**Kick-off: laser-guided cargo carrier**

Our dealers are being asked for a small driverless carrier that moves goods between stores and workbenches. It finds its way by laser, with no marks on the floor. It has a flat load deck and a touch screen for a standing person. We plan 200 a year.

**Work**
- Carry 300 kg, typically in 600 x 400 mm crates. Goods are loaded by hand, so their centre may lie 100 mm before or behind the deck's middle.
- Travel at 1 m/s empty and 0.7 m/s loaded, and stop within 0.3 m from loaded speed in either direction.
- Climb short 4 degree ramps, and cross 8 mm door sills under way, fully loaded.
- Drive loaded for 6 hours on a charge. Recharge unattended within 8 hours, or from a plug.

**Fit**
- At most 1000 mm long, 700 mm wide and 1400 mm high, with the deck no higher than 450 mm.
- Turn on the spot in a 1200 mm aisle.
- Weigh at most 110 kg, so that two people can roll it up a van ramp.
- Work indoors on concrete, at 0 to 40 C.

**People**
- The laser must see at least 240 degrees around.
- Anyone at either side or at the screen must be able to stop it.
- One person must be able to push a failed carrier aside.
- Supply stays below 60 V DC.

**Service**
- Dealers have hand tools only. They must be able to change wheels without taking the deck off.
- One person changes the battery with the load still aboard.

**Making**
We are a sheet-metal and welding shop. At this volume we can justify moulding tools only for pieces up to about 300 mm. Circuit boards are made outside.

**Design reasoning**

Positions are in mm: x forward from the drive axle, y left from the middle, z up from the floor.

**1. What the load asks of the wheels**

I budget 80 kg for the carrier. Adding up the pieces comes nearer 92 kg, so I work the loads with 392 kg. Rolling resistance at 2% is 77 N.
- 4 degree ramp: 392 x 9.81 x sin 4 + 77 = 345 N.
- 5 degree ramp, my design case: 412 N.
- The crate's centre belongs 40 behind the axle. I design for 150 ahead to 300 behind, which is wider than the brief.

**2. Drive axle in the middle**

Two driven wheels at x = 0 steer by their speed difference, and four casters carry the ends. The farthest point is a rear corner, hypot(365, 240) + 70 = 507 from the centre, so the carrier turns in 1014. With the axle at x = -300, a front corner would sweep about 1520 and miss the aisle.

**3. Grip both empty and loaded**

Six wheels on a rigid frame would leave the drive wheels hanging over a dip. Sprung drive wheels are the usual cure. At a friction of 0.5 the 4 degree ramp needs 345 / 0.5 = 690 N on them, and springs set for that would carry three quarters of the empty carrier's 900 N, which leaves the casters little.

So the load itself presses the wheels down:
- On each side a rocker pivots at x = -280, with the drive wheel in front and a caster behind. The trailing caster touches the floor 97 behind the pivot, so the drive wheel takes 97 / 377 = 26% of the pivot's load.
- A lever pivots at x = 255, with the front caster ahead of the pivot. Its tail puts 40 / 244 = 16% of that pivot's load on the rocker's toe.
- A 53 N spring on each lever adds grip when empty.

At 300 kg I estimate 1060 N on the drive pair. Climbing takes off 131 / 377 = 0.35 of the drive force. At 5 degrees that leaves about 917 N, or 458 N of grip against 412 N needed.

Polyurethane buffers stop the rocker at 2.5 degrees; the foot of a 5 degree ramp needs 2.3.

**4. Hub motors**

Each wheel is a bought 170 mm hub motor, 12 N m rated and 30 N m peak, with a 25 N m brake that closes without power.
- 5 degree ramp: 412 x 0.085 / 2 = 17.5 N m, for a short time.
- Start at 0.5 m/s2: (196 + 77) x 0.085 / 2 = 11.6 N m.
- Speed: 810 deg/s gives 1.2 m/s.

Only 363 mm lies between the axle blocks. Two geared motors of about 200 mm each would not fit there end to end.

**5. A frame that stands on four pivots**

The pivots sit in slices of hollow section welded to a 4 mm base plate. Square-tube uprights lead up to 30 x 30 x 2 rails.
- The rear uprights stand over their pivots, so a 2 mm wall is enough.
- The front pivots lie 145 ahead of their uprights, because the scanner's slot takes the space above them. Those uprights have 3 mm walls and an 8 mm pad. With the load 150 ahead, each pivot carries about 1360 N and bends its upright with 197 N m: 84 MPa, and about 96 at its vent hole. The fatigue of its foot weld has still to be worked out.
- The rear deck spacers stand close to the rails and the front ones over a cross member. With the load 100 behind its normal place, a rail sees about 81 N m / 1830 mm3 = 44 MPa, and about 46 at the next rivet nut's hole.
- The rocker is 40 x 40 x 3 tube. Rolling steadily with the load 300 behind, it is bent by 1240 N x 97 = 120 N m, just under 30 MPa.

Each pivot is a 16 mm shoulder screw in PTFE-lined bushes, which need no grease.

**6. Deck that may grow**

The wearing face is vacuum-formed ABS, 3.7 thick, on a 6 mm aluminium plate that carries the load. From 20 C to either limit, a corner screw moves 410 x 67e-6 x 20 = 0.55 relative to the plate. The M4 screws therefore pass 5.8 holes with 0.9 of room each way, and their lock nuts stay just loose.

**7. A slot for the laser**

The scanner stands in the nose at x = 380, under a roof at 210. The slot's back wall runs back at 50 degrees to both sides and leaves about 269 degrees of view. A scanner on top of the mast would see all round, but would miss low obstacles. A depth camera looks out below the scanner, and a second looks down from the head.

**8. Screen, stops and pushing**

A folded 1.5 mm steel mast carries the head, whose screen leans back 27 degrees with its middle at about 1150. Stop buttons sit in cups in both sides and on the head. Any of them drops the contactor, while the computers stay on. A held button on the mast opens the brakes for pushing; letting go or any stop button closes them.

A carrier that has to be pushed may have a flat battery or a dead 12 V supply. The brakes and their relay therefore have a battery of their own, 13 lithium cells with 39 V and 1.5 Ah. They draw 0.54 A, so it can hold the brakes open for 2.8 hours in all. It can't be recharged: dealers try the button with the main switch off at each service, and change this battery every five years.

**9. Supply and cables**

- The 38.4 V, 25 Ah battery holds 960 Wh, or 160 W for 6 hours. Rolling at 0.8 m/s takes 62 W at the wheels, the electronics about 45 W and the open brakes 21 W; 32 W is left for losses, starts and ramps.
- It slides out through the rear hatch, under straps that stay in place.
- Motor leads leave through the hollow axles and have a free loop for the rocker's swing.
- All head leads part at one keyed plug under the mast.

**Making, at 200 a year**

- Frame, rockers, levers: laser-cut plate and sawn tube, welded and powder coated. Pivot sleeves are reamed after welding.
- Covers: 2 mm aluminium, laser cut and rolled; only large radii, so no press tool.
- Deck top and nose: vacuum formed with 3 degrees of draft, being too large for our moulding limit. Their forming tools exceed 300 mm too; whether we can justify these is still to be asked.
- Head shell and stop cups: injection moulded. The head's bosses, seats and button holes justify its tool.
- Light band: acrylic plate, faced to 15 and routed.
- Bought: hub motors, casters, bushes, shoulder screws, buffers, batteries, driver, computers, sensors, switches.

**Assembly**

1. Weld and coat the frame; set the rivet nuts.
2. Slide in the bushed rockers and levers, pin them, and snap in the springs.
3. Fit the cradle, driver, contactor, fuses, brake battery and electronics tray; lay the harness.
4. Fit the sensor mount, nose, slot roof and front cover.
5. Clamp the hub motors from below; fit the side covers, then the casters from below.
6. Fit scanner, visor, battery and hatch.
7. Screw on the lower layer with its light band, then the deck.
8. Plug in and screw down the mast; close the head.

For service, wheels and casters come off from below. For a drive wheel, the hatch and one side cover come off first, to reach its plug; their screws can be reached with the deck on. The battery needs the hatch and one stop removed. The brake battery is tipped out over the left rocker, with the hatch and the left cover off.

**Check against the brief**

- 300 kg with its centre 100 off: met by calculation, but for weld fatigue. In reverse, a rear caster then carries about 105 kg of its 150. With the load 300 behind, outside the brief, it carries about 144, and braking takes it past 150 for a moment; loads there need a stronger caster.
- 600 x 400 crate: met; about 750 x 590 of the deck is flat and free.
- Speed: met, 1.2 m/s empty and 0.8 loaded; reverse is held to 0.7.
- Stop within 0.3 m: to be tested. Forward, the brakes give 588 N and stop it from 0.8 m/s in 0.21 m. In reverse the floor force lifts the drive wheels, and with the load 300 behind, grip may fall to about 340 N at a friction of 0.5: 0.28 m from 0.7 m/s, 0.37 m from 0.8. The controller therefore holds reverse to 0.7 m/s. The brakes' closing time comes on top and must be added; reverse has 0.02 m left for it. Backing down a 4 degree ramp with that load takes 96 / (340 + 77 - 268) = 0.64 m: missed, so the controller must go slower there.
- 4 degree ramp: met by calculation for short ramps; 345 x 0.085 / 2 = 14.7 N m is above the motors' rated 12 and below their peak of 30. With the load worst placed, grip is (980 - 0.35 x 345) x 0.5 = 430 N against 345.
- 8 mm sill: to be tested; I expect 10 mm at 0.5 m/s. From rest, loaded, it climbs only about 2 mm, so the controller plans no stop at a sill. A stop button pressed there, or a stop for a person or an obstacle, can still leave it stuck; how it backs off for a new run has to be worked out.
- 6 hours: to be tested, once motor and driver losses are worked out against the 32 W left.
- Recharge: the electronics take 1.2 of the 5 A, so 25 Ah / 3.8 A = 6.6 hours of the 8, plus the final taper, through dock contacts or a socket; met.
- Size: met, 910 x 623 x 1250 over head, dock contacts and buttons, of 1000 x 700 x 1400; deck at 380 of 450.
- Turning: met, 1014 of 1200.
- Mass: met, 80 kg budgeted and about 92 added up, of 110. Whether 45 mm of ground clearance, under the screw heads, passes a van ramp's foot and crest isn't worked out yet.
- 0 to 40 C: met for the deck's screws; the rest to be tested.
- View: met, 269 degrees against 240.
- Stops at both sides and the screen: met at the screen, not shown at the sides. Those buttons lie 205 above the floor, where ISO 13850 advises 600 to 1700, and must go higher.
- Pushing aside: met by calculation, also with a flat main battery, a dead 12 V supply or the main switch off. Fully loaded, it takes 77 N to keep it rolling on the level. All stop buttons must be released first, and a spent brake battery or a broken lead to the button would still leave the brakes closed; for that they need a hand release, which isn't in the model yet.
- Below 60 V: met, 43.8 V while charging.
- Wheels changed with the deck on: met once the carrier is raised; how dealers lift and prop it must be settled.
- Battery changed by one person under load: met; it weighs 9.5 kg.

Two weak points remain. There is no contact bumper, and the scanner has no stated safety rating, so the carrier could run into someone, and use among the public needs its own assessment besides. It must not be released without safety-rated detection that stops it for a person in both directions of travel and while it turns on the spot. The model still lacks this detection: its sensors, their places at both ends and the distance that each must watch at each speed have to be worked out.

The deck plate spans 415 between the rear spacers, and a soft load will make it sag by 4 mm or more; this is to be tested, and a spacer added over the rear cross member if it is too much.

design.py (build123d, millimetres) builds the pieces and their assembly, and ends with product, the parts list, where each made piece names the folder of its shop programs. Its other words: bodies: what moves as one, the first standing still; joins: how the copies of a body hold; joints: a tree, each at 0 in the pose drawn; holds_by: the pair that keeps a setting, or hand, or load; stops: copies that meet at the end of a range; followers: pushed along until they touch; rolls: how it runs on the floor; springs: their two ends; cables: drawn only; order: each copy with the way it comes from, and how far; show: about six seconds of the product at work; along: threaded on before the wire is fixed; carries: the load of its use; yearly: how many are made in a year; spec: the ratings, loads, sizes and flows of such a product; drives: what moves each axis; tools: tool points with their payload. Part 1 of 4:

FILE: design.py
"""Laser-navigation cargo AGV for 300 kg: welded chassis, two hub motors and four casters on an equalising suspension, flat deck and screen mast."""
import functools
from math import asin, atan, cos, degrees, hypot, radians, sin, tan

from build123d import *


# Body in plan; x is forward, y to the left
HALF_W, FRONT_X, CORNER_R, BOW_R = 310, 435, 70, 1600
REAR_X = -FRONT_X
ROLL_FLAT = 5  # straight between the corner and the bow of a rolled strip

# Heights
SKIRT_Z, SLOT_Z, COVER_TOP = 48, 210, 306
BAND_T, LAYER_Z, LAYER_T = 15, 322, 6
DECK_Z = 380
DECK_T, DECK_PLATE_T = 3.7, 6  # the formed top and the plate under it
BAND_Z, LAYER_TOP, DECK_UNDER = LAYER_Z - BAND_T, LAYER_Z + LAYER_T, DECK_Z - DECK_T - DECK_PLATE_T
SHEET, SHEET_R = 2, 2  # covers, trays and brackets
EDGE_BREAK = 0.4  # on the cut edges that a hand meets
CLEAR = {3: 3.4, 4: 4.5, 5: 5.5, 6: 6.6, 8: 9}  # ISO 273 clearance holes
CSK_D = {4: 9.1, 6: 13.6}  # countersinks for ISO 10642 heads
TAP_DRILL = {4: 3.3, 5: 4.2, 6: 5.0, 8: 6.8, 10: 8.5}
WIDE = {4: 5.5, 5: 6.6, 6: 7.5}  # holes that take up the scatter of a weldment
CLINCH_HOLE, STANDOFF_D, RIVET_NUT_D, HANGER_NUT_D = {4: 5.4, 6: 8.7}, 4.2, 9, 6

# Chassis
BASE_T, BASE_INSET = 4, 5
BASE_TOP = SKIRT_Z + BASE_T
TUBE, TUBE_WALL, TUBE_R, VENT_D = 30, 2, 4, 5
RAIL_Y, RAIL_FROM, RAIL_TO, UPRIGHT_X = 225, -385, 365, 110
UPRIGHT_WALL, UPRIGHT_R, UPRIGHT_PAD = 3, 6, (44, 90, 8)  # the front uprights carry the overhang of the front pivots
RAIL_UNDER = LAYER_Z - TUBE
CROSS_X = (-250, 163, 350)
RAIL_NUT_X, CROSS_NUT_Y = (-360, -140, 60, 290), 30
HANGER_X = (200, 325)
CASTER_HOLE_R, NOTCH_W, NOTCH_Y, HAND_HOLE = 66, 178, 230, (62, 72)
AIR_SLOTS, AIR_SLOT, AIR_PITCH, AIR_X = 9, (50, 6), 14, 135
BATTERY_LEDGE = 18  # the plate is cut away under the battery, whose cradle closes the window

# Casters
CASTER_X, CASTER_D, CASTER_W, TRAIL = 317, 75, 30, 22
REAR_CASTER_X, CROWN = -355, 3
CASTER_H, CASTER_PLATE, CASTER_HOLES, CASTER_RACE = 101, (56, 80, 4), (40, 64), 52
CASTER_PAD = (*CASTER_PLATE[:2], 10)
PAD_TOP = CASTER_H + CASTER_PAD[2]

# Drive wheels
WHEEL_D, WHEEL_W, WHEEL_Y = 170, 50, 267
AXLE_Z = WHEEL_D / 2
RIM_R, AXLE_D, AXLE_FLATS, AXLE_BORE, AXLE_END = 70, 17, 14, 9, -89
HUB_BEARING, HUB_BEARING_AT = (17, 40, 12), (-28, 11)  # 6203
STACK = 24  # of the stator: 12 N m at 25 kPa of shear in the air gap

# Suspension: on each side a rocker joins the drive wheel to the rear caster, and a lever carries the front caster and bears on the rocker's toe.
# The frame stands on their four pivots, and each pivot passes a share of its load to the drive wheel
ROCKER_Y, PIVOT_X, ROCK = 204, -280, 2.5  # the foot or the crest of a 5 degree ramp takes 2.3 degrees
BEAM, BEAM_WALL, BEAM_R, BEAM_FROM, BEAM_TO = 40, 3, 6, -388, 35
PIVOT_Z = PAD_TOP + BEAM / 2
PIVOT_D, PIVOT_L, PIVOT_PLAY, PIVOT_THREAD, PIVOT_HEAD = 16, 100, 0.04, (12, 18), (24, 11)  # ISO 7379 shoulder screw
BUSH_D, BUSH_L, BUSH_PRESS, BUSH_FLANGE = 18, 17, 0.04, (24, 1)  # ISO 3547 flanged bush
PIVOT_WASHER = (13, 24, 2.5)  # ISO 7089
CLEVIS, CLEVIS_T, CLEVIS_R = (PIVOT_L, 120), 5, 10  # EN 10219 hollow section, as wide as the screw's shoulder is long
CLEVIS_ENDS = ((-96, 37), (96, 20))  # where its roof ends behind and before the pivot, and the bevel of each cut
CLEVIS_TOP = BASE_TOP + CLEVIS[1]
CLEVIS_ROOF = CLEVIS_TOP - CLEVIS_T - PIVOT_Z  # above the pivot
SLEEVE_D, SLEEVE_GAP, END_PLAY = 25, 0.2, 0.5
SLEEVE_L = CLEVIS[0] - 2 * (CLEVIS_T + BUSH_FLANGE[1] + END_PLAY)
BUFFER, BUFFER_X, BUFFER_STUD = (20, 12), 81, 8
SLOT_PLAY, CLAMP_GAP, CLAMP_HOLES, CLAMP_TAP, LEAD_IN = 0.1, 1, (36, 22), 18, 0.5
BLOCK_Z = AXLE_Z - AXLE_FLATS / 2 + CLAMP_GAP
BLOCK, CAP = (60, 45, PAD_TOP - BLOCK_Z), (60, 44, 10)
TOE = (35, CASTER_H - BUFFER[1] - BLOCK_Z)  # how far it reaches forward from the block, and its height
DROP_SLOT, DROP_ROUND = (76, 24), 20  # the slot lets cap and axle drop out below
LEVER_X, LEVER_T, LEVER_W, LEVER_R, LEVER_SWING = 255, 12, 76, 6, 4.5
TAIL_X, TAIL_W, TAIL_BUFFER_X = 39, 30, 51
LEVER_Z, LEVER_TOP = CASTER_H - SLEEVE_D / 2, CASTER_H + LEVER_T
FRONT_CLEVIS, FRONT_CLEVIS_ENDS = (PIVOT_L, 80), ((-167, 25), (36, 25))
FRONT_CLEVIS_TOP = BASE_TOP + FRONT_CLEVIS[1]
UPRIGHT_Z = FRONT_CLEVIS_TOP + UPRIGHT_PAD[2]
SPRING_X, SPRING_D, SPRING_WIRE, SPRING_COILS, SPRING_FREE, SPRING_L = 68, 21, 2, 9, 75, 55  # 53 N on the level, and 17 N with the wheel hanging
SEAT_T, SEAT_EDGE, SEAT_Z, KEY_HOLE = 6, 15, LEVER_TOP + SPRING_L, 11

# Deck
DECK_EDGE, DECK_BEVEL, DECK_ROUND, DECK_BORE, DECK_HOLES = 23, 10, 10, 12, (44, 34)
DECK_SHEET, DECK_PLATE_INSET = 4, 15
DECK_GROUPS = [(x, side * y) for x, y in ((-197, 235), (163, 151)) for side in (1, -1)]
FLUSH_SCREWS = [(x, side * 240) for x in (-333, 0, 333) for side in (1, -1)] + [(DECK_GROUPS[0][0], y) for y in (-145, 0, 145)] + [(DECK_GROUPS[2][0], 0)]
FLOAT_HOLE, M4_WASHER = 5.8, (4.3, 9, 0.8)  # the ABS grows more than its plate when warm, so its screws slide in the plate
SPACER, SPACER_TAP, SPACER_BORE = (65, 55, DECK_UNDER - LAYER_TOP), 17, 25
RISER_INSET, RISER_GAP = 30, 1
RISER_H = SPACER[2] - 0.5  # the spacers set the deck's height, and under load its edge comes down on the riser
LAYER_WINDOWS = [(-50, 0, 350, 380), (259, 0, 106, 380), (-324, 0, 96, 300)]

# Light band
BAND_INSET, BAND_W, BAND_GAP = 1, 14, 0.5
FRONT_LIGHT_X, REAR_LIGHT_X, LIGHT_Y = 278, -292, 148
EAR_INSET, EAR_W = 21, 16  # outside the riser, where a key reaches the covers' screws with the deck on
FRONT_EAR_X, REAR_EAR_X, LIGHT_EAR_Y, TRIM_EAR_Y, SIDE_EAR_X = 305, -320, 175, 90, (-190, -7, 176)
EAR_STEP, EAR_ROOT = 28, 3.5  # from a cover screw's ear to the ear that holds the band to the layer
BAND_PLATE = 18  # cast acrylic comes 2.2 over or under this, and is faced to the band's height

# Cover
STOP_X, STOP_Z, CUP_D, CUP_HOLE, CUP_LIP, CUP_DEPTH = -255, 205, 68, 62, 1.5, 25
CUP_WALL, CUP_FILLET = 3, 1.5
HATCH_Y, PANEL_W, PANEL_Z, PANEL_SCREW_Y, PANEL_SCREW_Z = 125, 300, (54, 300), 138, (90, 186, 282)
SEAM_X, SEAM = 340, 0.6  # where the side covers meet the front one, at the start of its corners
TAB, TAB_SIDE_X, TAB_REAR_Y = (28, 25, 30), (-240, -115), 140  # reach, height, width
TAB_HOLE_X = EAR_INSET - SHEET
HANGER = (25, BAND_Z + 10 - SLOT_Z - SHEET, 30)
PANEL_HOLE, PANEL_KEY = 22.3, (3.2, 24.1)  # IEC 60947-5-1, 22 mm devices: the hole, and its key notch's width and size over all
SWITCH_AT, SOCKET_AT, TAP_FUSE_AT, FAN_AT = (-80, 250), (-20, 250), (-20, 208), (65, 245)  # y and z on the rear panel
RECEIVER_AT, SONARS_AT = (0, 150), [(95, 150), (-95, 150)]
FAN, FAN_HOLES, FAN_HOLE_D = (60, 15), 50, 4.3
DOCK_Z, DOCK, DOCK_SCREW_Y, DOCK_WINDOW = 100, (190, 44, 12), 84, (130, 26)
CONTACT, CONTACT_Y = (56, 28), 40
DOCK_R, DOCK_CHAMFER, DOCK_SEAT, DOCK_INSERT = 6, 2, (CONTACT[0] + 0.6, CONTACT[1] + 0.6, 1.5), (5, 9)

# Lower nose and slot
NOSE_SHEET, NOSE_T, DRAFT, FLANK = 3, 2, 3, 40
LIP_Z, NOSE_Z, LIP_ROUND, NOSE_ROUND, NOSE_EDGE = 80, 146, 6, 20, 4
NOSE_FROM, NOSE_TOP = 70, SLOT_Z - 0.5
RECESS_Z, RECESS_Y, RECESS_X, FACE_X, FACE_Y, FACE_DRAFT = 84, 205, 348, 413, 92, 4
WELL_Z, WELL_FRONT, WELL_BACK, WELL_DRAFT = 140, (430, 100), (343, 33), 30
WALL_X, WALL_Y, WALL_ANGLE, WALL_R = 292, 60, 50, 40
WINDOW, WINDOW_Z, LENS_D, LENS_PITCH = (90, 22, 1.5), 120, 17, 28
BOSS_D, BOSS_X, BOSS_Y = 16, (268, 335), 125
LIDAR_X, LIDAR_D = 380, 54
VISOR_X, VISOR, VISOR_HOLES = 425, (26, 15, 66), (17, 22)  # reach, height and width of the black shade over the lidar
LIDAR_H, LIDAR_FEET, LIDAR_FOOT_H, FOOT_HOLE, PLUG_HOLE = 52, [(0, 20), (0, -20), (-20, 0)], 6.5, 10, 14
LIDAR_PLUG_X, LIDAR_PLUG_L = -4, 34  # M8 x 1 plug of IEC 61076-2-114
MOUNT_T, MOUNT_X, MOUNT_W, MOUNT_FOOT, MOUNT_REACH, MOUNT_TOP, MOUNT_HOLES = 3, 332, 110, 34, 70, 135, (312, 40)
CAMERA, CAMERA_X, CAMERA_SCREW_Y, CAMERA_EAR_Y = (90, 25, 18), 396, 36, 52

# Mast
MAST_X, MAST_W, MAST_D, CHIN_Z = 392, 172, 54, 1017
MAST_T, MAST_TOP = 1.5, 1147
FOOT, FOOT_R, FOOT_X = (82, 236, 6), 10, 379
FOOT_SLEEVE, SLEEVE_HOLE = (16, 4), 17  # steel between the foot and the deck plate, so that the mast's screws clamp no plastic
FOOT_Z = DECK_Z - DECK_T + FOOT_SLEEVE[1]
FOOT_TOP = FOOT_Z + FOOT[2]
RELEASE_X, RELEASE_Z = 390, 985  # the brake release lies under the thumb of a hand that holds the mast
MAST_SCREW_Y, MAST_SPACER_X = 103, 369
CABLE_HOLE_X, CABLE_HOLE_D, FOOT_HOLE_D = 385, 34, 38
MAST_SOCKET, SOCKET_FLANGE, SOCKET_SCREW_Y, MAST_PLUG = (24, 18, 26), (30, 60, 2), 23, (28, 10, 72)  # across, and from and to about the layer's top
MAST_FRONT, MAST_BACK = MAST_X + MAST_D / 2, MAST_X - MAST_D / 2

# Head: x across, y up the face, z out of the screen
HEAD_AT, HEAD_TILT, HEAD, HEAD_CHAMFER, HEAD_ROUND = (460, 0, 1074), 27, (230, 178, 50), (14, 10), 3
SCREEN, SCREEN_Y, BUTTON_X = (208, 117, 2), 85, 42
CHIN_ANGLE, CHIN_L, CHIN_WINDOW = 42, 56, (144, 42, 1.5)
HEAD_DRAFT, BOSS_DRAFT, CHIN_FLARE = 1, 0.5, 23
HEAD_WALL, HEAD_FRONT_WALL, LCD, SHELL_PLAY = 3, 4, (165, 100, 6), 0.5
HEAD_FILLET, CHIN_ROOT = HEAD_WALL / 2, HEAD_WALL / 4  # the inside corners between its walls, and round the chin's root
HEAD_SCREWS = [(side * 105, y) for side in (1, -1) for y in (20, 160)]
BRACKET_Y, BRACKET_T = (12, 100), 4
BRACKET_SCREWS = [(side * 68, y) for side in (1, -1) for y in (30, 88)]
HEAD_CABLE_HOLE, HEAD_CABLE_Y, HEAD_LEADS = (70, 34), 38, {"supply": -26, "stop": -10, "start": 10, "data": 26}
UI_BOARD, UI_HOLES, UI_Y, UI_BOSS = (100, 56), (92, 48), 98, 7
SPEAKER, SPEAKER_AT = (28, 40, 6), (86, 128)
ANTENNA, ANTENNA_AT = (80, 1, 12), (70, 32)  # up the face, and out from the head's back: on the ABS side walls, 20 clear of metal
HEAD_PLANE = Plane(HEAD_AT, x_dir=(0, 1, 0), z_dir=(cos(radians(HEAD_TILT)), 0, sin(radians(HEAD_TILT))))
CHIN_PLANE = Plane((MAST_FRONT + CHIN_L / 2 * sin(radians(CHIN_ANGLE)), 0, CHIN_Z + CHIN_L / 2 * cos(radians(CHIN_ANGLE))), x_dir=(0, 1, 0), z_dir=(cos(radians(CHIN_ANGLE)), 0, -sin(radians(CHIN_ANGLE))))
CAMERA_EAR_T, CHIN_CSK_D, HEAD_BOSS_D, HEAD_RIB, INSERT_D = 6, 7, 7.6, 1.4, 4

# Battery and electrics
BATTERY, BATTERY_X, BATTERY_PLAY = (300, 180, 150), -190, 3
BATTERY_STOP, BATTERY_STOP_HOLES, STOP_GAP, CLIP_H = (32, 40, 160), (20, 65), 14, 5.5
THRUST_Z, THRUST_PAD, THRUST_L = 24, (20, 6), 25
CRADLE_W, CRADLE_H, STRAP_X, STRAP_W, STRAP_SCREW_Y = 240, 30, (-295, -105), 30, 110
TRAY_Z, TRAY_X, TRAY, PILLAR_D, PILLAR_TAP, PILLAR_DRILL = 222, -30, (340, 304, 14), 12, 12, 16
PILLARS = [(x, side * 135) for x in (-186, 120) for side in (1, -1)]
DRIVER_AT, DRIVER, DRIVER_HOLES = (40, 0), (97, 150, 31), (60, 140)
CONTACTOR_AT, CONTACTOR, CONTACTOR_HOLES = (215, -60), (44, 48, 58), 60
FUSE_AT, CHARGE_FUSE_AT, PRECHARGE_FUSE_AT, FUSE, FUSE_HOLES = (-380, -109), (-380, 109), (276, -78), (46, 26, 28), 58
RELAY_AT, RELAY, RELAY_HOLES = (220, 72), (32, 28, 38), 44
BRAKE_BATTERY_AT, BRAKE_BATTERY, BRAKE_BATTERY_HOLES = (-112, 148), (74, 40, 76), 90  # beside the main battery, inside the left rocker
COMPUTER_AT, COMPUTER, COMPUTER_HOLES = (-115, 76), (130, 100, 42), (142, 70)
BOARD_T, BOARD_R, BOARD_EDGE, BOARD_HOLE, STANDOFF_L = 1.6, 3, 5, 3.2, 10
POWER_AT, POWER_BOARD = (-110, -74), (140, 100)
CONTROL_AT, CONTROL_BOARD = (50, -74), (120, 100)
POWER_PLUGS = {"socket": (-61, 24), "dock": (-61, 0), "charge": (-60, -24), "input": (-30, -41), "fan": (-35, 42), "computer": (-8, 41), "head": (20, 41), "control": (62, 24), "precharge": (54, -42)}
CONTROL_PLUGS = {"power": (-53, 24), "brake battery": (-53, 4), "rear": (-36, 43), "battery": (-18, 43), "release": (-6, 43), "computer": (6, 43), "left stop": (20, 43), "head stop": (36, 43), "start": (53, 28), "driver": (53, 6),
                 "coil": (52, -18), "right stop": (-38, -43), "light 1": (-18, -43), "light 2": (1, -43), "light 3": (20, -43), "light 4": (39, -43)}
BOARD_Z = TRAY_Z + STANDOFF_L

ON_BASE = (Align.CENTER, Align.CENTER, Align.MIN)
HANGING = (Align.CENTER, Align.CENTER, Align.MAX)
SIDES = (1, -1)


def grid(size, at=(0, 0)):
    """The four corners of a hole pattern."""
    return [(at[0] + i * size[0] / 2, at[1] + j * size[1] / 2) for i in SIDES for j in SIDES]


def board_holes(board, at=(0, 0)):
    return grid((board[0] - 2 * BOARD_EDGE, board[1] - 2 * BOARD_EDGE), at)


def bow_x(y, inset=0):
    """Where the bowed front lies at y."""
    return FRONT_X - BOW_R + (BOW_R - inset) * cos(asin(y / (BOW_R - inset)))


CORNER_Y = HALF_W - CORNER_R
CORNER_X = bow_x(CORNER_Y, CORNER_R)
CASTERS = [(x, side * y) for x, y in ((CASTER_X, RAIL_Y), (REAR_CASTER_X, ROCKER_Y)) for side in SIDES]
FRAME_NUTS = [(x, side * RAIL_Y) for side in SIDES for x in RAIL_NUT_X] + [(x, side * CROSS_NUT_Y) for x in CROSS_X for side in SIDES]
DECK_SCREWS = [hole for group in DECK_GROUPS for hole in grid(DECK_HOLES, group)]
MAST_SPACERS = [(MAST_SPACER_X, side * (MAST_SCREW_Y - DECK_HOLES[0] / 2)) for side in SIDES]  # they stand across
SPACER_SCREWS = [hole for group in DECK_GROUPS for hole in grid(DECK_HOLES, group)[::3]] + [hole for group in MAST_SPACERS for hole in grid(DECK_HOLES[::-1], group)[::3]]
MAST_SCREWS = grid((DECK_HOLES[1], 2 * MAST_SCREW_Y), (MAST_SPACER_X, 0))
SOCKET_SCREWS = [(CABLE_HOLE_X, side * SOCKET_SCREW_Y) for side in SIDES]
BOSSES = [(x, side * BOSS_Y) for x in BOSS_X for side in SIDES]
EAR_Y = HALF_W - EAR_INSET


def side_ears(*xs):
    return [(x, EAR_Y) for x in xs]


def front_ears(*ys):
    return [(bow_x(y, EAR_INSET + 0.1), y) for y in ys]


def rear_ears(*ys):
    return [(REAR_X + EAR_INSET, y) for y in ys]


# Each stretch of the light band is screwed to the lower layer by two ears; the covers' screws pass through its other ears
BAND_FIXINGS = {"Front light": side_ears(FRONT_EAR_X + EAR_STEP) + front_ears(LIGHT_EAR_Y + EAR_STEP), "Rear light": side_ears(REAR_EAR_X - EAR_STEP) + rear_ears(LIGHT_EAR_Y),
                "Side trim": side_ears(SIDE_EAR_X[0] - EAR_STEP, SIDE_EAR_X[-1] + EAR_STEP), "Front trim": front_ears(TRIM_EAR_Y + EAR_STEP, -TRIM_EAR_Y - EAR_STEP), "Rear trim": rear_ears(TRIM_EAR_Y, -TRIM_EAR_Y)}
BAND_PASSES = {"Front light": side_ears(FRONT_EAR_X) + front_ears(LIGHT_EAR_Y), "Rear light": side_ears(REAR_EAR_X), "Side trim": side_ears(*SIDE_EAR_X), "Front trim": front_ears(TRIM_EAR_Y, -TRIM_EAR_Y), "Rear trim": []}
BAND_SCREWS = [(x, side * y) for ears in BAND_FIXINGS.values() for x, y in ears if y > 0 for side in SIDES]
SIDE_TAB_X, FRONT_FOOT_TABS = (REAR_EAR_X, *SIDE_EAR_X, FRONT_EAR_X), front_ears(LIGHT_EAR_Y, -LIGHT_EAR_Y)
FRONT_TABS = BAND_PASSES["Front trim"] + FRONT_FOOT_TABS
COVER_TOP_SCREWS = [(x, side * EAR_Y) for side in SIDES for x in SIDE_TAB_X] + FRONT_TABS
COVER_FOOT_SCREWS = [(x, side * EAR_Y) for side in SIDES for x in TAB_SIDE_X] + [(REAR_X + EAR_INSET, side * TAB_REAR_Y) for side in SIDES]
PANEL_SCREWS = [(side * PANEL_SCREW_Y, z) for side in SIDES for z in PANEL_SCREW_Z]
HATCH_DEVICES = [SOCKET_AT, TAP_FUSE_AT, RECEIVER_AT, *SONARS_AT]
VISOR_SCREWS = [(VISOR_X - VISOR_HOLES[0], side * VISOR_HOLES[1]) for side in SIDES]
STRAP_SCREWS = [(x, side * STRAP_SCREW_Y) for x in STRAP_X for side in SIDES]
BATTERY_REAR = BATTERY_X - BATTERY[0] / 2
BATTERY_STOP_SCREWS = [(BATTERY_REAR - STOP_GAP - BATTERY_STOP_HOLES[0], side * BATTERY_STOP_HOLES[1]) for side in SIDES]
MOUNT_SCREWS = [(MOUNT_HOLES[0], side * MOUNT_HOLES[1]) for side in SIDES]
UNIT_SCREWS = grid(DRIVER_HOLES, DRIVER_AT) + [(CONTACTOR_AT[0], CONTACTOR_AT[1] + side * CONTACTOR_HOLES / 2) for side in SIDES]
UNIT_SCREWS += [(x + side * holes / 2, y) for holes, places in ((FUSE_HOLES, (FUSE_AT, CHARGE_FUSE_AT, PRECHARGE_FUSE_AT)), (RELAY_HOLES, [RELAY_AT]), (BRAKE_BATTERY_HOLES, [BRAKE_BATTERY_AT])) for x, y in places for side in SIDES]
STANDOFFS = board_holes(POWER_BOARD, POWER_AT) + board_holes(CONTROL_BOARD, CONTROL_AT)
REAR_PLANE = Plane((REAR_X, 0, 0), x_dir=(0, 1, 0), z_dir=(1, 0, 0))  # the cover's rear face, looking in
FACE_PLANE = Plane((FACE_X - (WINDOW_Z - RECESS_Z) * tan(radians(FACE_DRAFT)), 0, WINDOW_Z), x_dir=(0, 1, 0), z_dir=(cos(radians(FACE_DRAFT)), 0, sin(radians(FACE_DRAFT))))


def plan(inset=0, flat=0):
    """The body's outline: straight sides and rear, round corners and a bowed front."""
    r, long = CORNER_R - inset, BOW_R - CORNER_R
    turn = degrees(asin(CORNER_Y / hypot(long, flat)) - atan(flat / long))
    corner_x = FRONT_X - BOW_R + long * cos(radians(turn)) - flat * sin(radians(turn))
    with BuildSketch() as outline:
        with BuildLine():
            bow = CenterArc((FRONT_X - BOW_R, 0), BOW_R - inset, -turn, 2 * turn)
            for side in SIDES:
                corner = CenterArc((corner_x, side * CORNER_Y), r, side * turn, side * (90 - turn))
                if flat:
                    Line(bow @ (side > 0), corner @ 0)
                Line(corner @ 1, (REAR_X + CORNER_R, side * (HALF_W - inset)))
                CenterArc((REAR_X + CORNER_R, side * CORNER_Y), r, side * 90, side * 90)
            Line((REAR_X + inset, CORNER_Y), (REAR_X + inset, -CORNER_Y))
        make_face()
    return outline.sketch


def mirrored(half, radii=(), grow=0):
    """A polygon that is symmetric about x, from its left half listed front to rear."""
    with BuildSketch() as outline:
        Polygon(*half, *[(x, -y) for x, y in half[::-1]], align=None)
        if grow:
            offset(amount=grow, kind=Kind.INTERSECTION)
        for (x, y), r in zip(half, radii):
            if r:
                fillet([outline.vertices().sort_by_distance((x, side * y, 0))[0] for side in SIDES], r)
    return outline.sketch


def folded(points, t, r):
    """The section of a sheet with square bends: one face follows the points, the metal lies to their left."""
    points = [Vector(p) for p in points]
    left = [Vector(0, 0, 1).cross((b - a).normalized()) for a, b in zip(points, points[1:])]
    other = [points[0] + left[0] * t, *[p + (a + b) * t for p, a, b in zip(points[1:], left, left[1:])], points[-1] + left[-1] * t]
    with BuildSketch() as section:
        Polygon(*[(p.X, p.Y) for p in points + other[::-1]], align=None)
        for p, q, a, b in zip(points[1:], other[1:], left, left[1:]):
            outer, inner = (p, q) if a.cross(b).Z > 0 else (q, p)
            fillet(section.vertices().sort_by_distance(outer)[0], r + t)
            fillet(section.vertices().sort_by_distance(inner)[0], r)
    return section.sketch


def turned(*points):
    """A body of revolution about z from its half section, as (radius, z)."""
    with BuildPart() as part:
        with BuildSketch(Plane.XZ):
            Polygon(*points, align=None)
        revolve(axis=Axis.Z)
    return part.part


def through(d, places, plane=Plane.XY, depth=None):
    """Holes in the piece that is being built: right through, or so deep below the plane."""
    with Locations(*[plane * Pos(x, y) for x, y in places]):
        Cylinder(d / 2, depth or 2000, align=HANGING if depth else Align.CENTER, mode=Mode.SUBTRACT)


def panel_hole():
    """The cut-out of a 22 mm device; its notch, toward +x, keeps the device from turning."""
    with BuildSketch() as cut_out:
        Circle(PANEL_HOLE / 2)
        Rectangle(PANEL_KEY[1] - PANEL_HOLE / 2, PANEL_KEY[0], align=(Align.MIN, Align.CENTER))
    return cut_out.sketch


# ---------------------------------------------------------------- chassis

BASE_TAPS = UNIT_SCREWS + STRAP_SCREWS + BATTERY_STOP_SCREWS + MOUNT_SCREWS


def make_base_plate():
    with BuildPart() as plate:
        with BuildSketch() as outline:
            add(plan(BASE_INSET))
            with Locations(*[(0, side * HALF_W) for side in SIDES]):
                RectangleRounded(NOTCH_W, 2 * (HALF_W - NOTCH_Y), 6, mode=Mode.SUBTRACT)
                RectangleRounded(DROP_SLOT[0], 2 * (HALF_W - ROCKER_Y + DROP_SLOT[1] + DROP_ROUND / 2), DROP_ROUND, mode=Mode.SUBTRACT)
            with Locations(*CASTERS):
                Circle(CASTER_HOLE_R, mode=Mode.SUBTRACT)
            with Locations((LIDAR_X + LIDAR_PLUG_X, 0)):  # the way to the lidar's screws and plug
                RectangleRounded(*HAND_HOLE, 12, mode=Mode.SUBTRACT)
            with Locations((BATTERY_X, 0)):
                RectangleRounded(BATTERY[0] - 2 * BATTERY_LEDGE, BATTERY[1] - 2 * BATTERY_LEDGE, 20, mode=Mode.SUBTRACT)
            with Locations((AIR_X, 0)), GridLocations(0, AIR_PITCH, 1, AIR_SLOTS):
                SlotOverall(*AIR_SLOT, mode=Mode.SUBTRACT)
        extrude(amount=BASE_T)
        through(KEY_HOLE, SPRINGS)  # the way to the springs' upper pilots
        through(CLEAR[5], PILLARS)
        through(WIDE[4], BOSSES + COVER_FOOT_SCREWS)
        through(4, BASE_TAPS)
    return plate.part


def tube(length, wall=TUBE_WALL, size=TUBE, r=TUBE_R):
    """Square tube along x, from 0."""
    with BuildPart() as part:
        with BuildSketch(Plane.YZ):
            RectangleRounded(size, size, r)
            RectangleRounded(size - 2 * wall, size - 2 * wall, r - wall, mode=Mode.SUBTRACT)
        extrude(amount=length)
    return part.part


UPRIGHT_L, REAR_UPRIGHT_L, CROSS_L = RAIL_UNDER - UPRIGHT_Z, RAIL_UNDER - CLEVIS_TOP, 2 * RAIL_Y - TUBE
TUBE_TOP = Plane.XY.offset(TUBE / 2)


def vented_tube(length, wall=TUBE_WALL, r=TUBE_R):
    with BuildPart() as post:
        add(tube(length, wall, r=r))
        through(VENT_D, [(length / 2, 0)], TUBE_TOP, TUBE / 2)
    return post.part


def make_upright():
    return vented_tube(UPRIGHT_L, UPRIGHT_WALL, UPRIGHT_R)


def make_upright_pad():
    """Welded all round onto the front clevis's roof, it leads the upright's load into both of its walls."""
    with BuildPart() as pad:
        with BuildSketch():
            RectangleRounded(*UPRIGHT_PAD[:2], TUBE_R)
        extrude(amount=UPRIGHT_PAD[2])
    return pad.part


def make_rear_upright():
    return vented_tube(REAR_UPRIGHT_L)


def make_top_rail():
    with BuildPart() as rail:
        add(tube(RAIL_TO - RAIL_FROM))
        through(RIVET_NUT_D, [(x - RAIL_FROM, 0) for x in RAIL_NUT_X], TUBE_TOP, TUBE / 2)
        through(HANGER_NUT_D, [(x - RAIL_FROM, 0) for x in HANGER_X], Plane.XZ)
    return rail.part


def make_cross_member():
    with BuildPart() as member:
        add(tube(CROSS_L))
        through(RIVET_NUT_D, [(CROSS_L / 2 + side * CROSS_NUT_Y, 0) for side in SIDES], TUBE_TOP, TUBE / 2)
    return member.part


# ---------------------------------------------------------------- suspension

def clevis(section, ends, pivot_z):
    """A slice of hollow section that stands on the base plate and carries an upright; the origin is the middle of the pivot."""
    (rear, rear_cut), (front, front_cut) = ends
    foot, top = BASE_TOP - pivot_z, BASE_TOP + section[1] - pivot_z
    with BuildPart() as part:
        with BuildSketch(Plane.YZ):
            with Locations((0, (foot + top) / 2)):
                RectangleRounded(*section, CLEVIS_R)
                RectangleRounded(section[0] - 2 * CLEVIS_T, section[1] - 2 * CLEVIS_T, CLEVIS_R - CLEVIS_T, mode=Mode.SUBTRACT)
        extrude(amount=front - rear, both=True)
        with BuildSketch(Plane.XZ):
            Polygon((front - section[1] * tan(radians(front_cut)), foot), (front, top), (rear, top), (rear + section[1] * tan(radians(rear_cut)), foot), align=None)
        extrude(amount=section[0], both=True, mode=Mode.INTERSECT)
        through(PIVOT_D, [(0, 0)], Plane.XZ)
    return part.part


def make_pivot_clevis():
    """The rocker runs through it, under two buffers."""
    with BuildPart() as part:
        add(clevis(CLEVIS, CLEVIS_ENDS, PIVOT_Z))
        through(6, [(side * BUFFER_X, 0) for side in SIDES])
    return part.part


def make_front_clevis():
    """The lever runs through it; it reaches forward under the lidar's slot."""
    return clevis(FRONT_CLEVIS, FRONT_CLEVIS_ENDS, LEVER_Z)


LEVER_CASTER = (CASTER_X - LEVER_X, RAIL_Y - ROCKER_Y)
LEVER_TAPS = {6: [*grid(CASTER_HOLES, LEVER_CASTER), (TAIL_BUFFER_X - LEVER_X, 0)], 10: [(SPRING_X - LEVER_X, 0)]}


def make_caster_lever():
    """The left one, with the origin on its underside over the pivot; the right one is turned over."""
    (front, outer), (_, inner), (neck, _), _ = grid(CASTER_PLATE, LEVER_CASTER)
    tail, hip, half = TAIL_X - LEVER_X, SLEEVE_D, LEVER_W / 2
    with BuildPart() as lever:
        with BuildSketch() as outline:
            Polygon((tail, -TAIL_W / 2), (-hip, -half), (hip, -half), (front, inner), (front, outer), (neck, outer), (neck, half), (-hip, half), (tail, TAIL_W / 2), align=None)
            fillet(outline.vertices(), LEVER_R)
        extrude(amount=LEVER_T)
        for size, places in LEVER_TAPS.items():
            through(size, places)
    return lever.part


def make_spring_seat():
    """Welded to the back of the front upright; the spring's axis is the origin."""
    reach, wide = UPRIGHT_X - TUBE / 2 - SPRING_X, RAIL_Y + TUBE / 2 - TUBE_R - ROCKER_Y
    with BuildPart() as seat:
        with BuildSketch() as outline:
            with Locations((-SEAT_EDGE, -SEAT_EDGE)):
                Rectangle(SEAT_EDGE + reach, SEAT_EDGE + wide, align=Align.MIN)
            fillet(outline.vertices().group_by(Axis.X)[0], SEAT_T)
        extrude(amount=SEAT_T)
        through(10, [(0, 0)])
    return seat.part


def make_preload_spring():
    """Presses the lever's tail onto the rocker's toe, and with it the drive wheel onto the floor."""
    return ring(SPRING_D - 2 * SPRING_WIRE, SPRING_D, 0, SPRING_L)


def make_rocker_beam():
    with BuildPart() as beam:
        add(tube(BEAM_TO - BEAM_FROM, BEAM_WALL, BEAM, BEAM_R))
        through(SLEEVE_D + SLEEVE_GAP, [(PIVOT_X - BEAM_FROM, 0)], Plane.XZ)
    return beam.part


def make_pivot_sleeve():
    """Welded through the beam or under the lever, and then reamed for the bushes."""
    bore, outside, end = BUSH_D / 2, SLEEVE_D / 2, SLEEVE_L / 2
    half = [(bore, end - LEAD_IN), (bore + LEAD_IN, end), (outside - LEAD_IN, end), (outside, end - LEAD_IN)]
    return turned(*half, *[(r, -z) for r, z in half[::-1]])


def make_caster_pad():
    with BuildPart() as pad:
        add(pane(CASTER_PAD, LEVER_R))
        through(6, grid(CASTER_HOLES))
    return pad.part


def tapped_hole(d, thread, drilled):
    """Half section of a blind tapped hole that enters at z = 0, from its mouth to the drill's point."""
    core = TAP_DRILL[d] / 2
    return [(d / 2 + LEAD_IN, 0), (d / 2, LEAD_IN), (d / 2, thread), (core, thread), (core, drilled), (0, drilled + core * tan(radians(31)))]


def make_pivot_bush():
    """Its flange stands on z = 0."""
    bore, seat, rim, high = PIVOT_D / 2, (BUSH_D + BUSH_PRESS) / 2, BUSH_FLANGE[0] / 2, BUSH_FLANGE[1]
    end = high - BUSH_L
    return turned((bore, end), (seat - 0.3, end), (seat, end + 0.6), (seat, 0), (rim, 0), (rim, high), (bore + LEAD_IN, high), (bore, high - LEAD_IN))


def make_pivot_screw():
    """Its shoulder ends on z = 0, and lies in both walls of the clevis."""
    run, (size, long), (head, high) = (PIVOT_D - PIVOT_PLAY) / 2, PIVOT_THREAD, PIVOT_HEAD
    top = PIVOT_L + high
    return socketed(turned(*shank(size, long), (size / 2, 0), (run - 0.3, 0), (run, 0.3), (run, PIVOT_L), (head / 2, PIVOT_L), (head / 2, top - 1), (head / 2 - 1, top), (0, top)), 8, top, 6)


def make_axle_block():
    with BuildPart() as block:
        Box(*BLOCK, align=ON_BASE)
        with Locations((BLOCK[0] / 2, 0)):
            Box(TOE[0], BLOCK[1], TOE[1], align=(Align.MIN, Align.CENTER, Align.MIN))
        through(TAP_DRILL[8], grid(CLAMP_HOLES))
        through(8, grid(CLAMP_HOLES), Plane.XY.offset(CLAMP_TAP), CLAMP_TAP)
        Box(AXLE_D + SLOT_PLAY, BLOCK[1], AXLE_FLATS - CLAMP_GAP, align=ON_BASE, mode=Mode.SUBTRACT)
    return block.part


def make_axle_cap():
    with BuildPart() as cap:
        with BuildSketch():
            RectangleRounded(*CAP[:2], 5)
        extrude(amount=CAP[2])
        through(CLEAR[8], grid(CLAMP_HOLES))
    return cap.part


def ring(bore, outside, z0, z1):
    return turned((bore / 2, z0), (outside / 2, z0), (outside / 2, z1), (bore / 2, z1))


def make_buffer():
    """Its stud points down from z = 0."""
    return turned(*shank(6, BUFFER_STUD), (3, 0), (BUFFER[0] / 2, 0), (BUFFER[0] / 2, BUFFER[1]), (0, BUFFER[1]))


# ---------------------------------------------------------------- hub motor: axis z, outboard is +z

def make_hub_axle():
    shoulder = ROCKER_Y + BLOCK[1] / 2 - WHEEL_Y
    with BuildPart() as axle:
        add(turned((AXLE_BORE / 2, AXLE_END), (AXLE_D / 2 - 1, AXLE_END), (AXLE_D / 2, AXLE_END + 1), (AXLE_D / 2, shoulder), (11, shoulder), (11, HUB_BEARING_AT[0]),
                   (AXLE_D / 2, HUB_BEARING_AT[0]), (AXLE_D / 2, HUB_BEARING_AT[1] + HUB_BEARING[2]), (0, HUB_BEARING_AT[1] + HUB_BEARING[2]), (0, -10), (AXLE_BORE / 2, -10)))
        with Locations(*[(0, side * (AXLE_FLATS / 2 + 2), shoulder) for side in SIDES]):
            Box(AXLE_D, 4, shoulder - AXLE_END, align=HANGING, mode=Mode.SUBTRACT)
    return axle.part


def make_hub_stator():
    """27 wound teeth on a carrier."""
    with BuildPart() as stator:
        with BuildSketch():
            Circle(38)
            with PolarLocations(46, 27):
                Rectangle(22, 7)
            Circle(AXLE_D / 2, mode=Mode.SUBTRACT)
        extrude(amount=STACK / 2, both=True)
        with PolarLocations(47, 27):
            Box(12, 8.6, STACK + 6)
        through(56, [(0, 0)], Plane.XY.offset(STACK / 2), STACK / 2)
    return stator.part


def make_hub_brake():
    return turned((27, -29), (50, -29), (50, -17), (36, -17), (36, -STACK / 2), (27, -STACK / 2))  # spring-applied


def make_hub_encoder():
    return ring(AXLE_D, 44, -STACK / 2 - 3, -STACK / 2)


def make_hub_magnets():
    """30 magnets on the back iron."""
    with BuildPart() as rotor:
        add(ring(122, 130, -STACK / 2 - 2, STACK / 2 + 2))
        with PolarLocations(59.5, 30):
            Box(3.6, 10, STACK)
    return rotor.part


def make_hub_shell():
    seat, top = HUB_BEARING[1] / 2, HUB_BEARING_AT[1] + HUB_BEARING[2]
    return turned((65, -24), (RIM_R, -24), (RIM_R, 24), (62, 24), (58, 22), (34, 22), (28, 27), (0, 27), (0, top + 1), (seat - 3, top + 1), (seat - 3, top), (seat, top),
                  (seat, HUB_BEARING_AT[1] + 1), (seat + 5, HUB_BEARING_AT[1] + 1), (seat + 5, 18), (65, 18))


def make_hub_cover():
    seat, low = HUB_BEARING[1] / 2, HUB_BEARING_AT[0]
    return turned((15, low - 5), (54, low - 5), (59, -24), (65, -24), (65, -19.5), (56, -19.5), (51.5, low - 1.5), (seat + 5, low - 1.5), (seat + 5, low + HUB_BEARING[2]),
                  (seat, low + HUB_BEARING[2]), (seat, low), (15, low))


def make_hub_seal():
    return ring(21, 30, HUB_BEARING_AT[0] - 5, HUB_BEARING_AT[0] - 1)


def make_hub_inner_ring():
    return ring(HUB_BEARING[0], 24.4, 0, HUB_BEARING[2])


def make_hub_outer_ring():
    return ring(24.6, HUB_BEARING[1], 0, HUB_BEARING[2])


def make_hub_tyre():
    with BuildPart() as tyre:
        with BuildSketch(Plane.XZ) as section:
            with Locations((RIM_R, 0)):
                Rectangle(WHEEL_D / 2 - RIM_R, WHEEL_W, align=(Align.MIN, Align.CENTER))
            fillet(section.vertices().group_by(Axis.X)[-1], 7)
            with Locations(*[(WHEEL_D / 2, side * 8) for side in SIDES]):
                Rectangle(4, 3, mode=Mode.SUBTRACT)
        revolve(axis=Axis.Z)
        for side in SIDES:
            with Locations((0, 0, side * 19)), PolarLocations(WHEEL_D / 2, 18, 10):
                Box(5, 3, 14, rotation=(side * 25, 0, 0), mode=Mode.SUBTRACT)
    return tyre.part


# ---------------------------------------------------------------- caster: the origin is the top of its plate

CASTER_AXLE, FORK_TOP = (TRAIL, CASTER_D / 2 - CASTER_H), 34


def make_caster_plate():
    with BuildPart() as plate:
        with BuildSketch():
            RectangleRounded(*CASTER_PLATE[:2], LEVER_R)
        extrude(amount=-CASTER_PLATE[2])
        add(turned((0, -4), (CASTER_RACE / 2 - 1, -4), (CASTER_RACE / 2 - 3, -10), (7, -10), (7, -14.2), (14, -14.2), (14, -18), (0, -18)))  # race and kingpin
        through(CLEAR[6], grid(CASTER_HOLES))
    return plate.part


def make_caster_fork():
    with BuildPart() as fork:
        add(ring(14.2, CASTER_RACE, -14, -10.1))
        for side in SIDES:
            with BuildSketch(Plane.XZ.offset(side * (CASTER_W / 2 + 1))):
                Polygon((-FORK_TOP / 2, -14), (TRAIL - 10, CASTER_AXLE[1] - 6), (TRAIL + 11.5, CASTER_AXLE[1] + 2), (FORK_TOP / 2, -14), align=None)
                with Locations(CASTER_AXLE):
                    Circle(12)
            extrude(amount=side * 3)
        with Locations(Plane.XZ * Pos(*CASTER_AXLE)):
            Cylinder(5, CASTER_W + 10)
        for side in SIDES:
            with BuildSketch(Plane.XZ.offset(side * (CASTER_W / 2 + 4))):
                with Locations(CASTER_AXLE):
                    RegularPolygon(8, 6)
            extrude(amount=side * 4)
    return fork.part


def make_caster_wheel():
    with BuildPart() as wheel:
        with BuildSketch(Plane.XZ) as section:
            with BuildLine():
                tread = ThreePointArc((CASTER_D / 2 - CROWN, -CASTER_W / 2), (CASTER_D / 2, 0), (CASTER_D / 2 - CROWN, CASTER_W / 2))
                Polyline(tread @ 1, (0, CASTER_W / 2), (0, -CASTER_W / 2), tread @ 0)
            make_face()
            fillet(section.vertices().group_by(Axis.X)[-1], 3)
        revolve(axis=Axis.Z)
        for z in (-CASTER_W / 2, CASTER_W / 2 - 4):
            add(ring(28, 54, z, z + 4), mode=Mode.SUBTRACT)
        Hole(5.05)
    return wheel.part


# ---------------------------------------------------------------- deck

def deck_body(t):
    """The deck's top as a solid, t under its face, which lies on z = 0: with the wall for t it is the forming tool."""
    lean, inset, low = tan(radians(DRAFT)), t / cos(radians(DRAFT)), -DECK_EDGE - 14
    knee = -DECK_BEVEL - (t / cos(radians(45)) - inset) / (1 - lean)
    with BuildPart() as body:
        with BuildSketch(Plane.XY.offset(low)):
            add(plan(inset + (low + DECK_EDGE) * lean))
        extrude(amount=knee - low, taper=DRAFT)
        with BuildSketch(Plane.XY.offset(knee)):
            add(plan(inset + (knee + DECK_EDGE) * lean))
        extrude(amount=-t - knee, taper=45)
        fillet(body.edges().group_by(Axis.Z)[-1], DECK_ROUND - t)
        fillet(body.edges().filter_by(Plane.XY).filter_by_position(Axis.Z, knee - 0.01, knee + 0.01), DECK_ROUND - t)
    return body.part


def make_deck():
    """The formed top with its bevelled rim; the plate under it carries the load."""
    with BuildPart() as deck:
        add(deck_body(0))
        add(deck_body(DECK_T), mode=Mode.SUBTRACT)
        split(bisect_by=Plane.XY.offset(-DECK_EDGE), keep=Keep.TOP)
        through(DECK_BORE, DECK_SCREWS)
        through(SLEEVE_HOLE, MAST_SCREWS)
        through(CABLE_HOLE_D, [(CABLE_HOLE_X, 0)])
        with Locations(*FLUSH_SCREWS):
            CounterSinkHole(CLEAR[4] / 2, CSK_D[4] / 2, DECK_T, 90)
    return deck.part


def make_deck_plate():
    with BuildPart() as plate:
        extrude(plan(DECK_PLATE_INSET), DECK_PLATE_T, dir=(0, 0, 1))
        through(CLEAR[6], DECK_SCREWS + MAST_SCREWS)
        through(CABLE_HOLE_D, [(CABLE_HOLE_X, 0)])
        through(FLOAT_HOLE, FLUSH_SCREWS)
    return plate.part


def make_deck_spacer():
    with BuildPart() as spacer:
        Box(*SPACER, align=ON_BASE)
        Hole(SPACER_BORE / 2)
        through(5, grid(DECK_HOLES))
        for top in (SPACER_TAP, SPACER[2]):
            through(6, grid(DECK_HOLES), Plane.XY.offset(top), SPACER_TAP)
    return spacer.part


def make_lower_layer():
    with BuildPart() as layer:
        with BuildSketch():
            add(plan())
            for x, y, long, wide in LAYER_WINDOWS:
                with Locations((x, y)):
                    RectangleRounded(long, wide, 25, mode=Mode.SUBTRACT)
        extrude(amount=LAYER_T)
        through(WIDE[6], FRAME_NUTS)
        through(WIDE[4], COVER_TOP_SCREWS)
        through(4, BAND_SCREWS + SOCKET_SCREWS)
        through(MAST_SOCKET[0] + 1, [(CABLE_HOLE_X, 0)])
        with Locations(*[Pos(x, y) * Rot(180, 0, 0) for x, y in SPACER_SCREWS]):
            CounterSinkHole(CLEAR[6] / 2, CSK_D[6] / 2, counter_sink_angle=90)
    return layer.part


def make_riser():
    """The black wall that closes the gap between the two layers."""
    with BuildPart() as riser:
        with BuildSketch():
            add(plan(RISER_INSET, ROLL_FLAT))
            add(plan(RISER_INSET + SHEET, ROLL_FLAT), mode=Mode.SUBTRACT)
            with Locations((REAR_X + RISER_INSET, 0)):
                Rectangle(20, RISER_GAP, mode=Mode.SUBTRACT)
        extrude(amount=RISER_H)
    return riser.part


def band(name, x0, x1, y0, y1):
    """A stretch of the light band, with an ear reaching inward to each screw."""
    ears, neck = BAND_FIXINGS[name] + BAND_PASSES[name], EAR_INSET - BAND_INSET - BAND_W
    with BuildPart() as stretch:
        with BuildSketch() as outline:
            add(plan(BAND_INSET))
            add(plan(BAND_INSET + BAND_W), mode=Mode.SUBTRACT)
            with Locations((x0, y0)):
                Rectangle(x1 - x0, y1 - y0, align=Align.MIN, mode=Mode.INTERSECT)
            for x, y in ears:
                ear = Pos(x, y) * Rot(0, 0, 90 if y == EAR_Y else 0 if x > 0 else 180)
                with Locations(ear):
                    Circle(EAR_W / 2)
                    Rectangle(2 * neck, EAR_W, align=(Align.MIN, Align.CENTER))
                fillet([outline.vertices().sort_by_distance((ear * Pos(neck, side * EAR_W / 2)).position)[0] for side in SIDES], EAR_ROOT)
        extrude(amount=BAND_T)
        through(CLEAR[4], BAND_FIXINGS[name])
        if BAND_PASSES[name]:
            through(WIDE[4], BAND_PASSES[name])
    return stretch.part


def make_front_light():
    return band("Front light", FRONT_LIGHT_X, FRONT_X, LIGHT_Y, HALF_W)


def make_rear_light():
    return band("Rear light", REAR_X, REAR_LIGHT_X, LIGHT_Y, HALF_W)


def make_side_trim():
    return band("Side trim", REAR_LIGHT_X + BAND_GAP, FRONT_LIGHT_X - BAND_GAP, 0, HALF_W)


def make_front_trim():
    return band("Front trim", 0, FRONT_X + 1, BAND_GAP - LIGHT_Y, LIGHT_Y - BAND_GAP)


def make_rear_trim():
    return band("Rear trim", REAR_X, 0, BAND_GAP - LIGHT_Y, LIGHT_Y - BAND_GAP)


LED_R, LED_ARC = CORNER_R - BAND_INSET - BAND_W, 74

def make_led_strip():
    """Stuck round the inside of a corner light."""
    with BuildPart() as strip:
        with BuildSketch(Plane.XZ.rotated((0, 0, -LED_ARC / 2))):
            with Locations((LED_R - 1, 0)):
                Rectangle(2, 10)
        revolve(axis=Axis.Z, revolution_arc=LED_ARC)
    return strip.part


# ---------------------------------------------------------------- covers

def wall_x(y, z, behind=0):
    """Where the slot's back wall lies at y and z."""
    back = behind + (z - LIP_Z) * tan(radians(DRAFT))
    return WALL_X - (y - WALL_Y) / tan(radians(WALL_ANGLE)) - back / sin(radians(WALL_ANGLE))


def cover_strip(x0, x1, y0, z0):
    """A stretch of the rolled skin, between x0 and x1, beyond y0 and above z0."""
    with BuildPart() as strip:
        with BuildSketch(Plane.XY.offset(z0)):
            add(plan(0, ROLL_FLAT))
            add(plan(SHEET, ROLL_FLAT), mode=Mode.SUBTRACT)
            with Locations((x0, y0)):
                Rectangle(x1 - x0, HALF_W + 1 - y0, align=Align.MIN, mode=Mode.INTERSECT)
        extrude(amount=COVER_TOP - z0)
    return strip.part


def open_edges(skin):
    """The cut edges of a cover that a hand meets: all round its outside, and inside the skirt, where fingers hook under it."""
    inside = plan(SHEET / 2, ROLL_FLAT).face()
    rims = [face for face in skin.faces().filter_by(GeomType.PLANE) if face.edges().sort_by(SortBy.LENGTH)[0].length < SHEET + 0.01]
    edges = [(edge, edge @ 0.5) for rim in rims for edge in rim.edges() if edge.length > 2 * SHEET]
    return ShapeList(edge for edge, middle in edges if middle.Z < SKIRT_Z + 0.01 or not inside.is_inside((middle.X, middle.Y)))


def dressed(skin):
    """The cover with those edges broken."""
    with BuildPart() as cover:
        add(skin)
        chamfer(open_edges(cover.part), EDGE_BREAK)
    return cover.part


def front_skin():
    """The band over the slot: the bow and both front corners. It stands on the slot's roof by two tabs."""
    return cover_strip(SEAM_X + SEAM, FRONT_X + 1, -HALF_W - 1, SLOT_Z)


def make_cover():
    return dressed(front_skin())


def slot_end(z):
    """Where the side cover's edge lies behind the nose's wing."""
    return wall_x(HALF_W, z, NOSE_T + 0.5)


def side_skin():
    """The left one, from the hatch round the rear corner and along the side; the slot is cut out of it."""
    with BuildPart() as cover:
        add(cover_strip(REAR_X - 1, SEAM_X, HATCH_Y, SKIRT_Z))
        with BuildSketch(Plane.XZ):
            Polygon((slot_end(0), 0), (FRONT_X, 0), (FRONT_X, SLOT_Z), (slot_end(SLOT_Z), SLOT_Z), align=None)
        extrude(amount=-HALF_W - 1, mode=Mode.SUBTRACT)
        through(CUP_HOLE, [(STOP_X, STOP_Z)], Plane.XZ)
        through(CLINCH_HOLE[4], PANEL_SCREWS, REAR_PLANE.offset(SHEET), SHEET)
    return cover.part


def make_left_cover():
    return dressed(side_skin())


def make_right_cover():
    with BuildPart() as cover:
        add(make_left_cover())
        mirror(about=Plane.XZ, mode=Mode.REPLACE)
    return cover.part


def angle(size):
    """An angle of sheet with its heel on the y axis: one leg along x, the other along z."""
    reach, high, wide = size
    with BuildPart() as part:
        with BuildSketch(Plane.XZ):
            add(folded([(0, high), (0, 0), (reach, 0)], SHEET, SHEET_R))
        extrude(amount=wide / 2, both=True)
    return part.part


def make_cover_tab():
    with BuildPart() as tab:
        add(angle(TAB))
        through(CLINCH_HOLE[4], [(TAB_HOLE_X, 0)])
    return tab.part


def make_roof_hanger():
    with BuildPart() as hanger:
        add(angle(HANGER))
        through(WIDE[4], [(0, LAYER_Z - TUBE / 2 - SLOT_Z - SHEET)], Plane.YZ)
    return hanger.part


def make_slot_roof():
    clear_x, clear_y, lap = UPRIGHT_X + TUBE / 2 + 2, RAIL_Y + TUBE / 2 + 6, 14  # round the front uprights
    edge = [(wall_x(WALL_Y, SLOT_Z, lap), WALL_Y), (clear_x, RAIL_Y - 3), (clear_x, clear_y), (wall_x(clear_y, SLOT_Z, lap), clear_y), (wall_x(HALF_W, SLOT_Z, lap), HALF_W), (REAR_X, HALF_W)]
    with BuildPart() as roof:
        with BuildSketch():
            add(plan(SHEET + 0.5))
            add(mirrored(edge), mode=Mode.SUBTRACT)
        extrude(amount=SHEET)
        through(WIDE[4], FRONT_FOOT_TABS + VISOR_SCREWS)
    return roof.part


def make_lidar_visor():
    """Hangs from the slot's roof, and keeps glare off the lidar."""
    with BuildPart() as visor:
        add(angle(VISOR))
        through(CLINCH_HOLE[4], [(VISOR_HOLES[0], side * VISOR_HOLES[1]) for side in SIDES])
    return visor.part


def drafted(outline, z0, z1, lean, true_at, floor_round=0):
    """A prism whose sides lean in by the draft, true to the outline at one height."""
    with BuildPart() as prism:
        extrude(Pos(0, 0, z0) * outline, z1 - z0, dir=(0, 0, 1))
        draft([f for f in prism.faces() if abs(f.normal_at().Z) < 0.01], Plane.XY.offset(true_at), lean)
        if floor_round:
            fillet(prism.edges().group_by(Axis.Z)[0], floor_round)
    return prism.part


@functools.cache
def nose_body(t):
    """The lower nose and the slot's back wall as a solid, t under the skin: with the wall for t it is the forming tool."""
    lean, flank, under = tan(radians(DRAFT)), tan(radians(FLANK)), 18
    inset = t / cos(radians(DRAFT))
    lip_z = LIP_Z - (t / cos(radians(FLANK)) - inset) / (flank - lean)
    recess = mirrored([(FRONT_X + 35, RECESS_Y), (RECESS_X, RECESS_Y), (FACE_X, FACE_Y)], (0, 8 + t, 12 - t), t / cos(radians(FACE_DRAFT)))
    well = mirrored([WELL_FRONT, WELL_BACK], (0, 10 + t), t / cos(radians(WELL_DRAFT)))
    wing = HALF_W + 30
    wall = mirrored([(WALL_X, WALL_Y), (wall_x(wing, LIP_Z), wing), (20, wing)], (WALL_R - t,), -inset)
    with BuildPart() as nose:
        with BuildSketch(Plane.XY.offset(SKIRT_Z - under)):
            add(plan(inset - under * lean))
        extrude(amount=lip_z - SKIRT_Z + under, taper=DRAFT)
        with BuildSketch(Plane.XY.offset(lip_z)):
            add(plan(inset + (lip_z - SKIRT_Z) * lean))
        extrude(amount=NOSE_Z - t - lip_z, taper=FLANK)
        fillet(nose.edges().group_by(Axis.Z)[-1], NOSE_ROUND - t)
        fillet(nose.edges().filter_by(Plane.XY).filter_by_position(Axis.Z, lip_z - 0.01, lip_z + 0.01), LIP_ROUND - t)
        with Locations((RECESS_X - 30, 0, NOSE_Z - t)):  # the camera's block stands out of the flank
            Box(FACE_X - RECESS_X + 40, 2 * RECESS_Y - 16, NOSE_Z - RECESS_Z - 8, align=(Align.MIN, Align.CENTER, Align.MAX))
        add(drafted(recess, RECESS_Z - t, NOSE_Z + 24, -FACE_DRAFT, RECESS_Z, 3 + t), mode=Mode.SUBTRACT)
        fillet(nose.edges(Select.NEW), NOSE_EDGE - t)
        add(drafted(well, WELL_Z - t, NOSE_Z + 14, -WELL_DRAFT, WELL_Z, 3 + t), mode=Mode.SUBTRACT)
        fillet(nose.edges(Select.NEW), NOSE_EDGE - 0.5 - t)
        add(drafted(wall, SKIRT_Z - under, SLOT_Z + 20, DRAFT, LIP_Z))
    return nose.part


def make_lower_nose():
    with BuildPart() as nose:
        add(nose_body(0))
        add(nose_body(NOSE_T), mode=Mode.SUBTRACT)
        with Locations((NOSE_FROM, 0, SKIRT_Z)):
            Box(FRONT_X, 2 * HALF_W, NOSE_TOP - SKIRT_Z, align=(Align.MIN, Align.CENTER, Align.MIN), mode=Mode.INTERSECT)
        through(LENS_D, [(k * LENS_PITCH, 0) for k in (-1, 0, 1)], FACE_PLANE.offset(1), 5)  # behind the window
        through(FOOT_HOLE, [(LIDAR_X + x, y) for x, y in LIDAR_FEET])  # under the lidar
        through(PLUG_HOLE, [(LIDAR_X + LIDAR_PLUG_X, 0)])
    return nose.part


BOSS_L, INSERT_HOLE = NOSE_Z - NOSE_T - BASE_TOP, 12


def make_nose_boss():
    return turned((2.5, 0), (BOSS_D / 2, 0), (BOSS_D / 2, BOSS_L), (0, BOSS_L), (0, INSERT_HOLE + 1.5), (2.5, INSERT_HOLE))


def pane(size, r):
    with BuildPart() as part:
        with BuildSketch():
            RectangleRounded(*size[:2], r)
        extrude(amount=size[2])
    return part.part


def make_nose_window():
    return pane(WINDOW, 7)
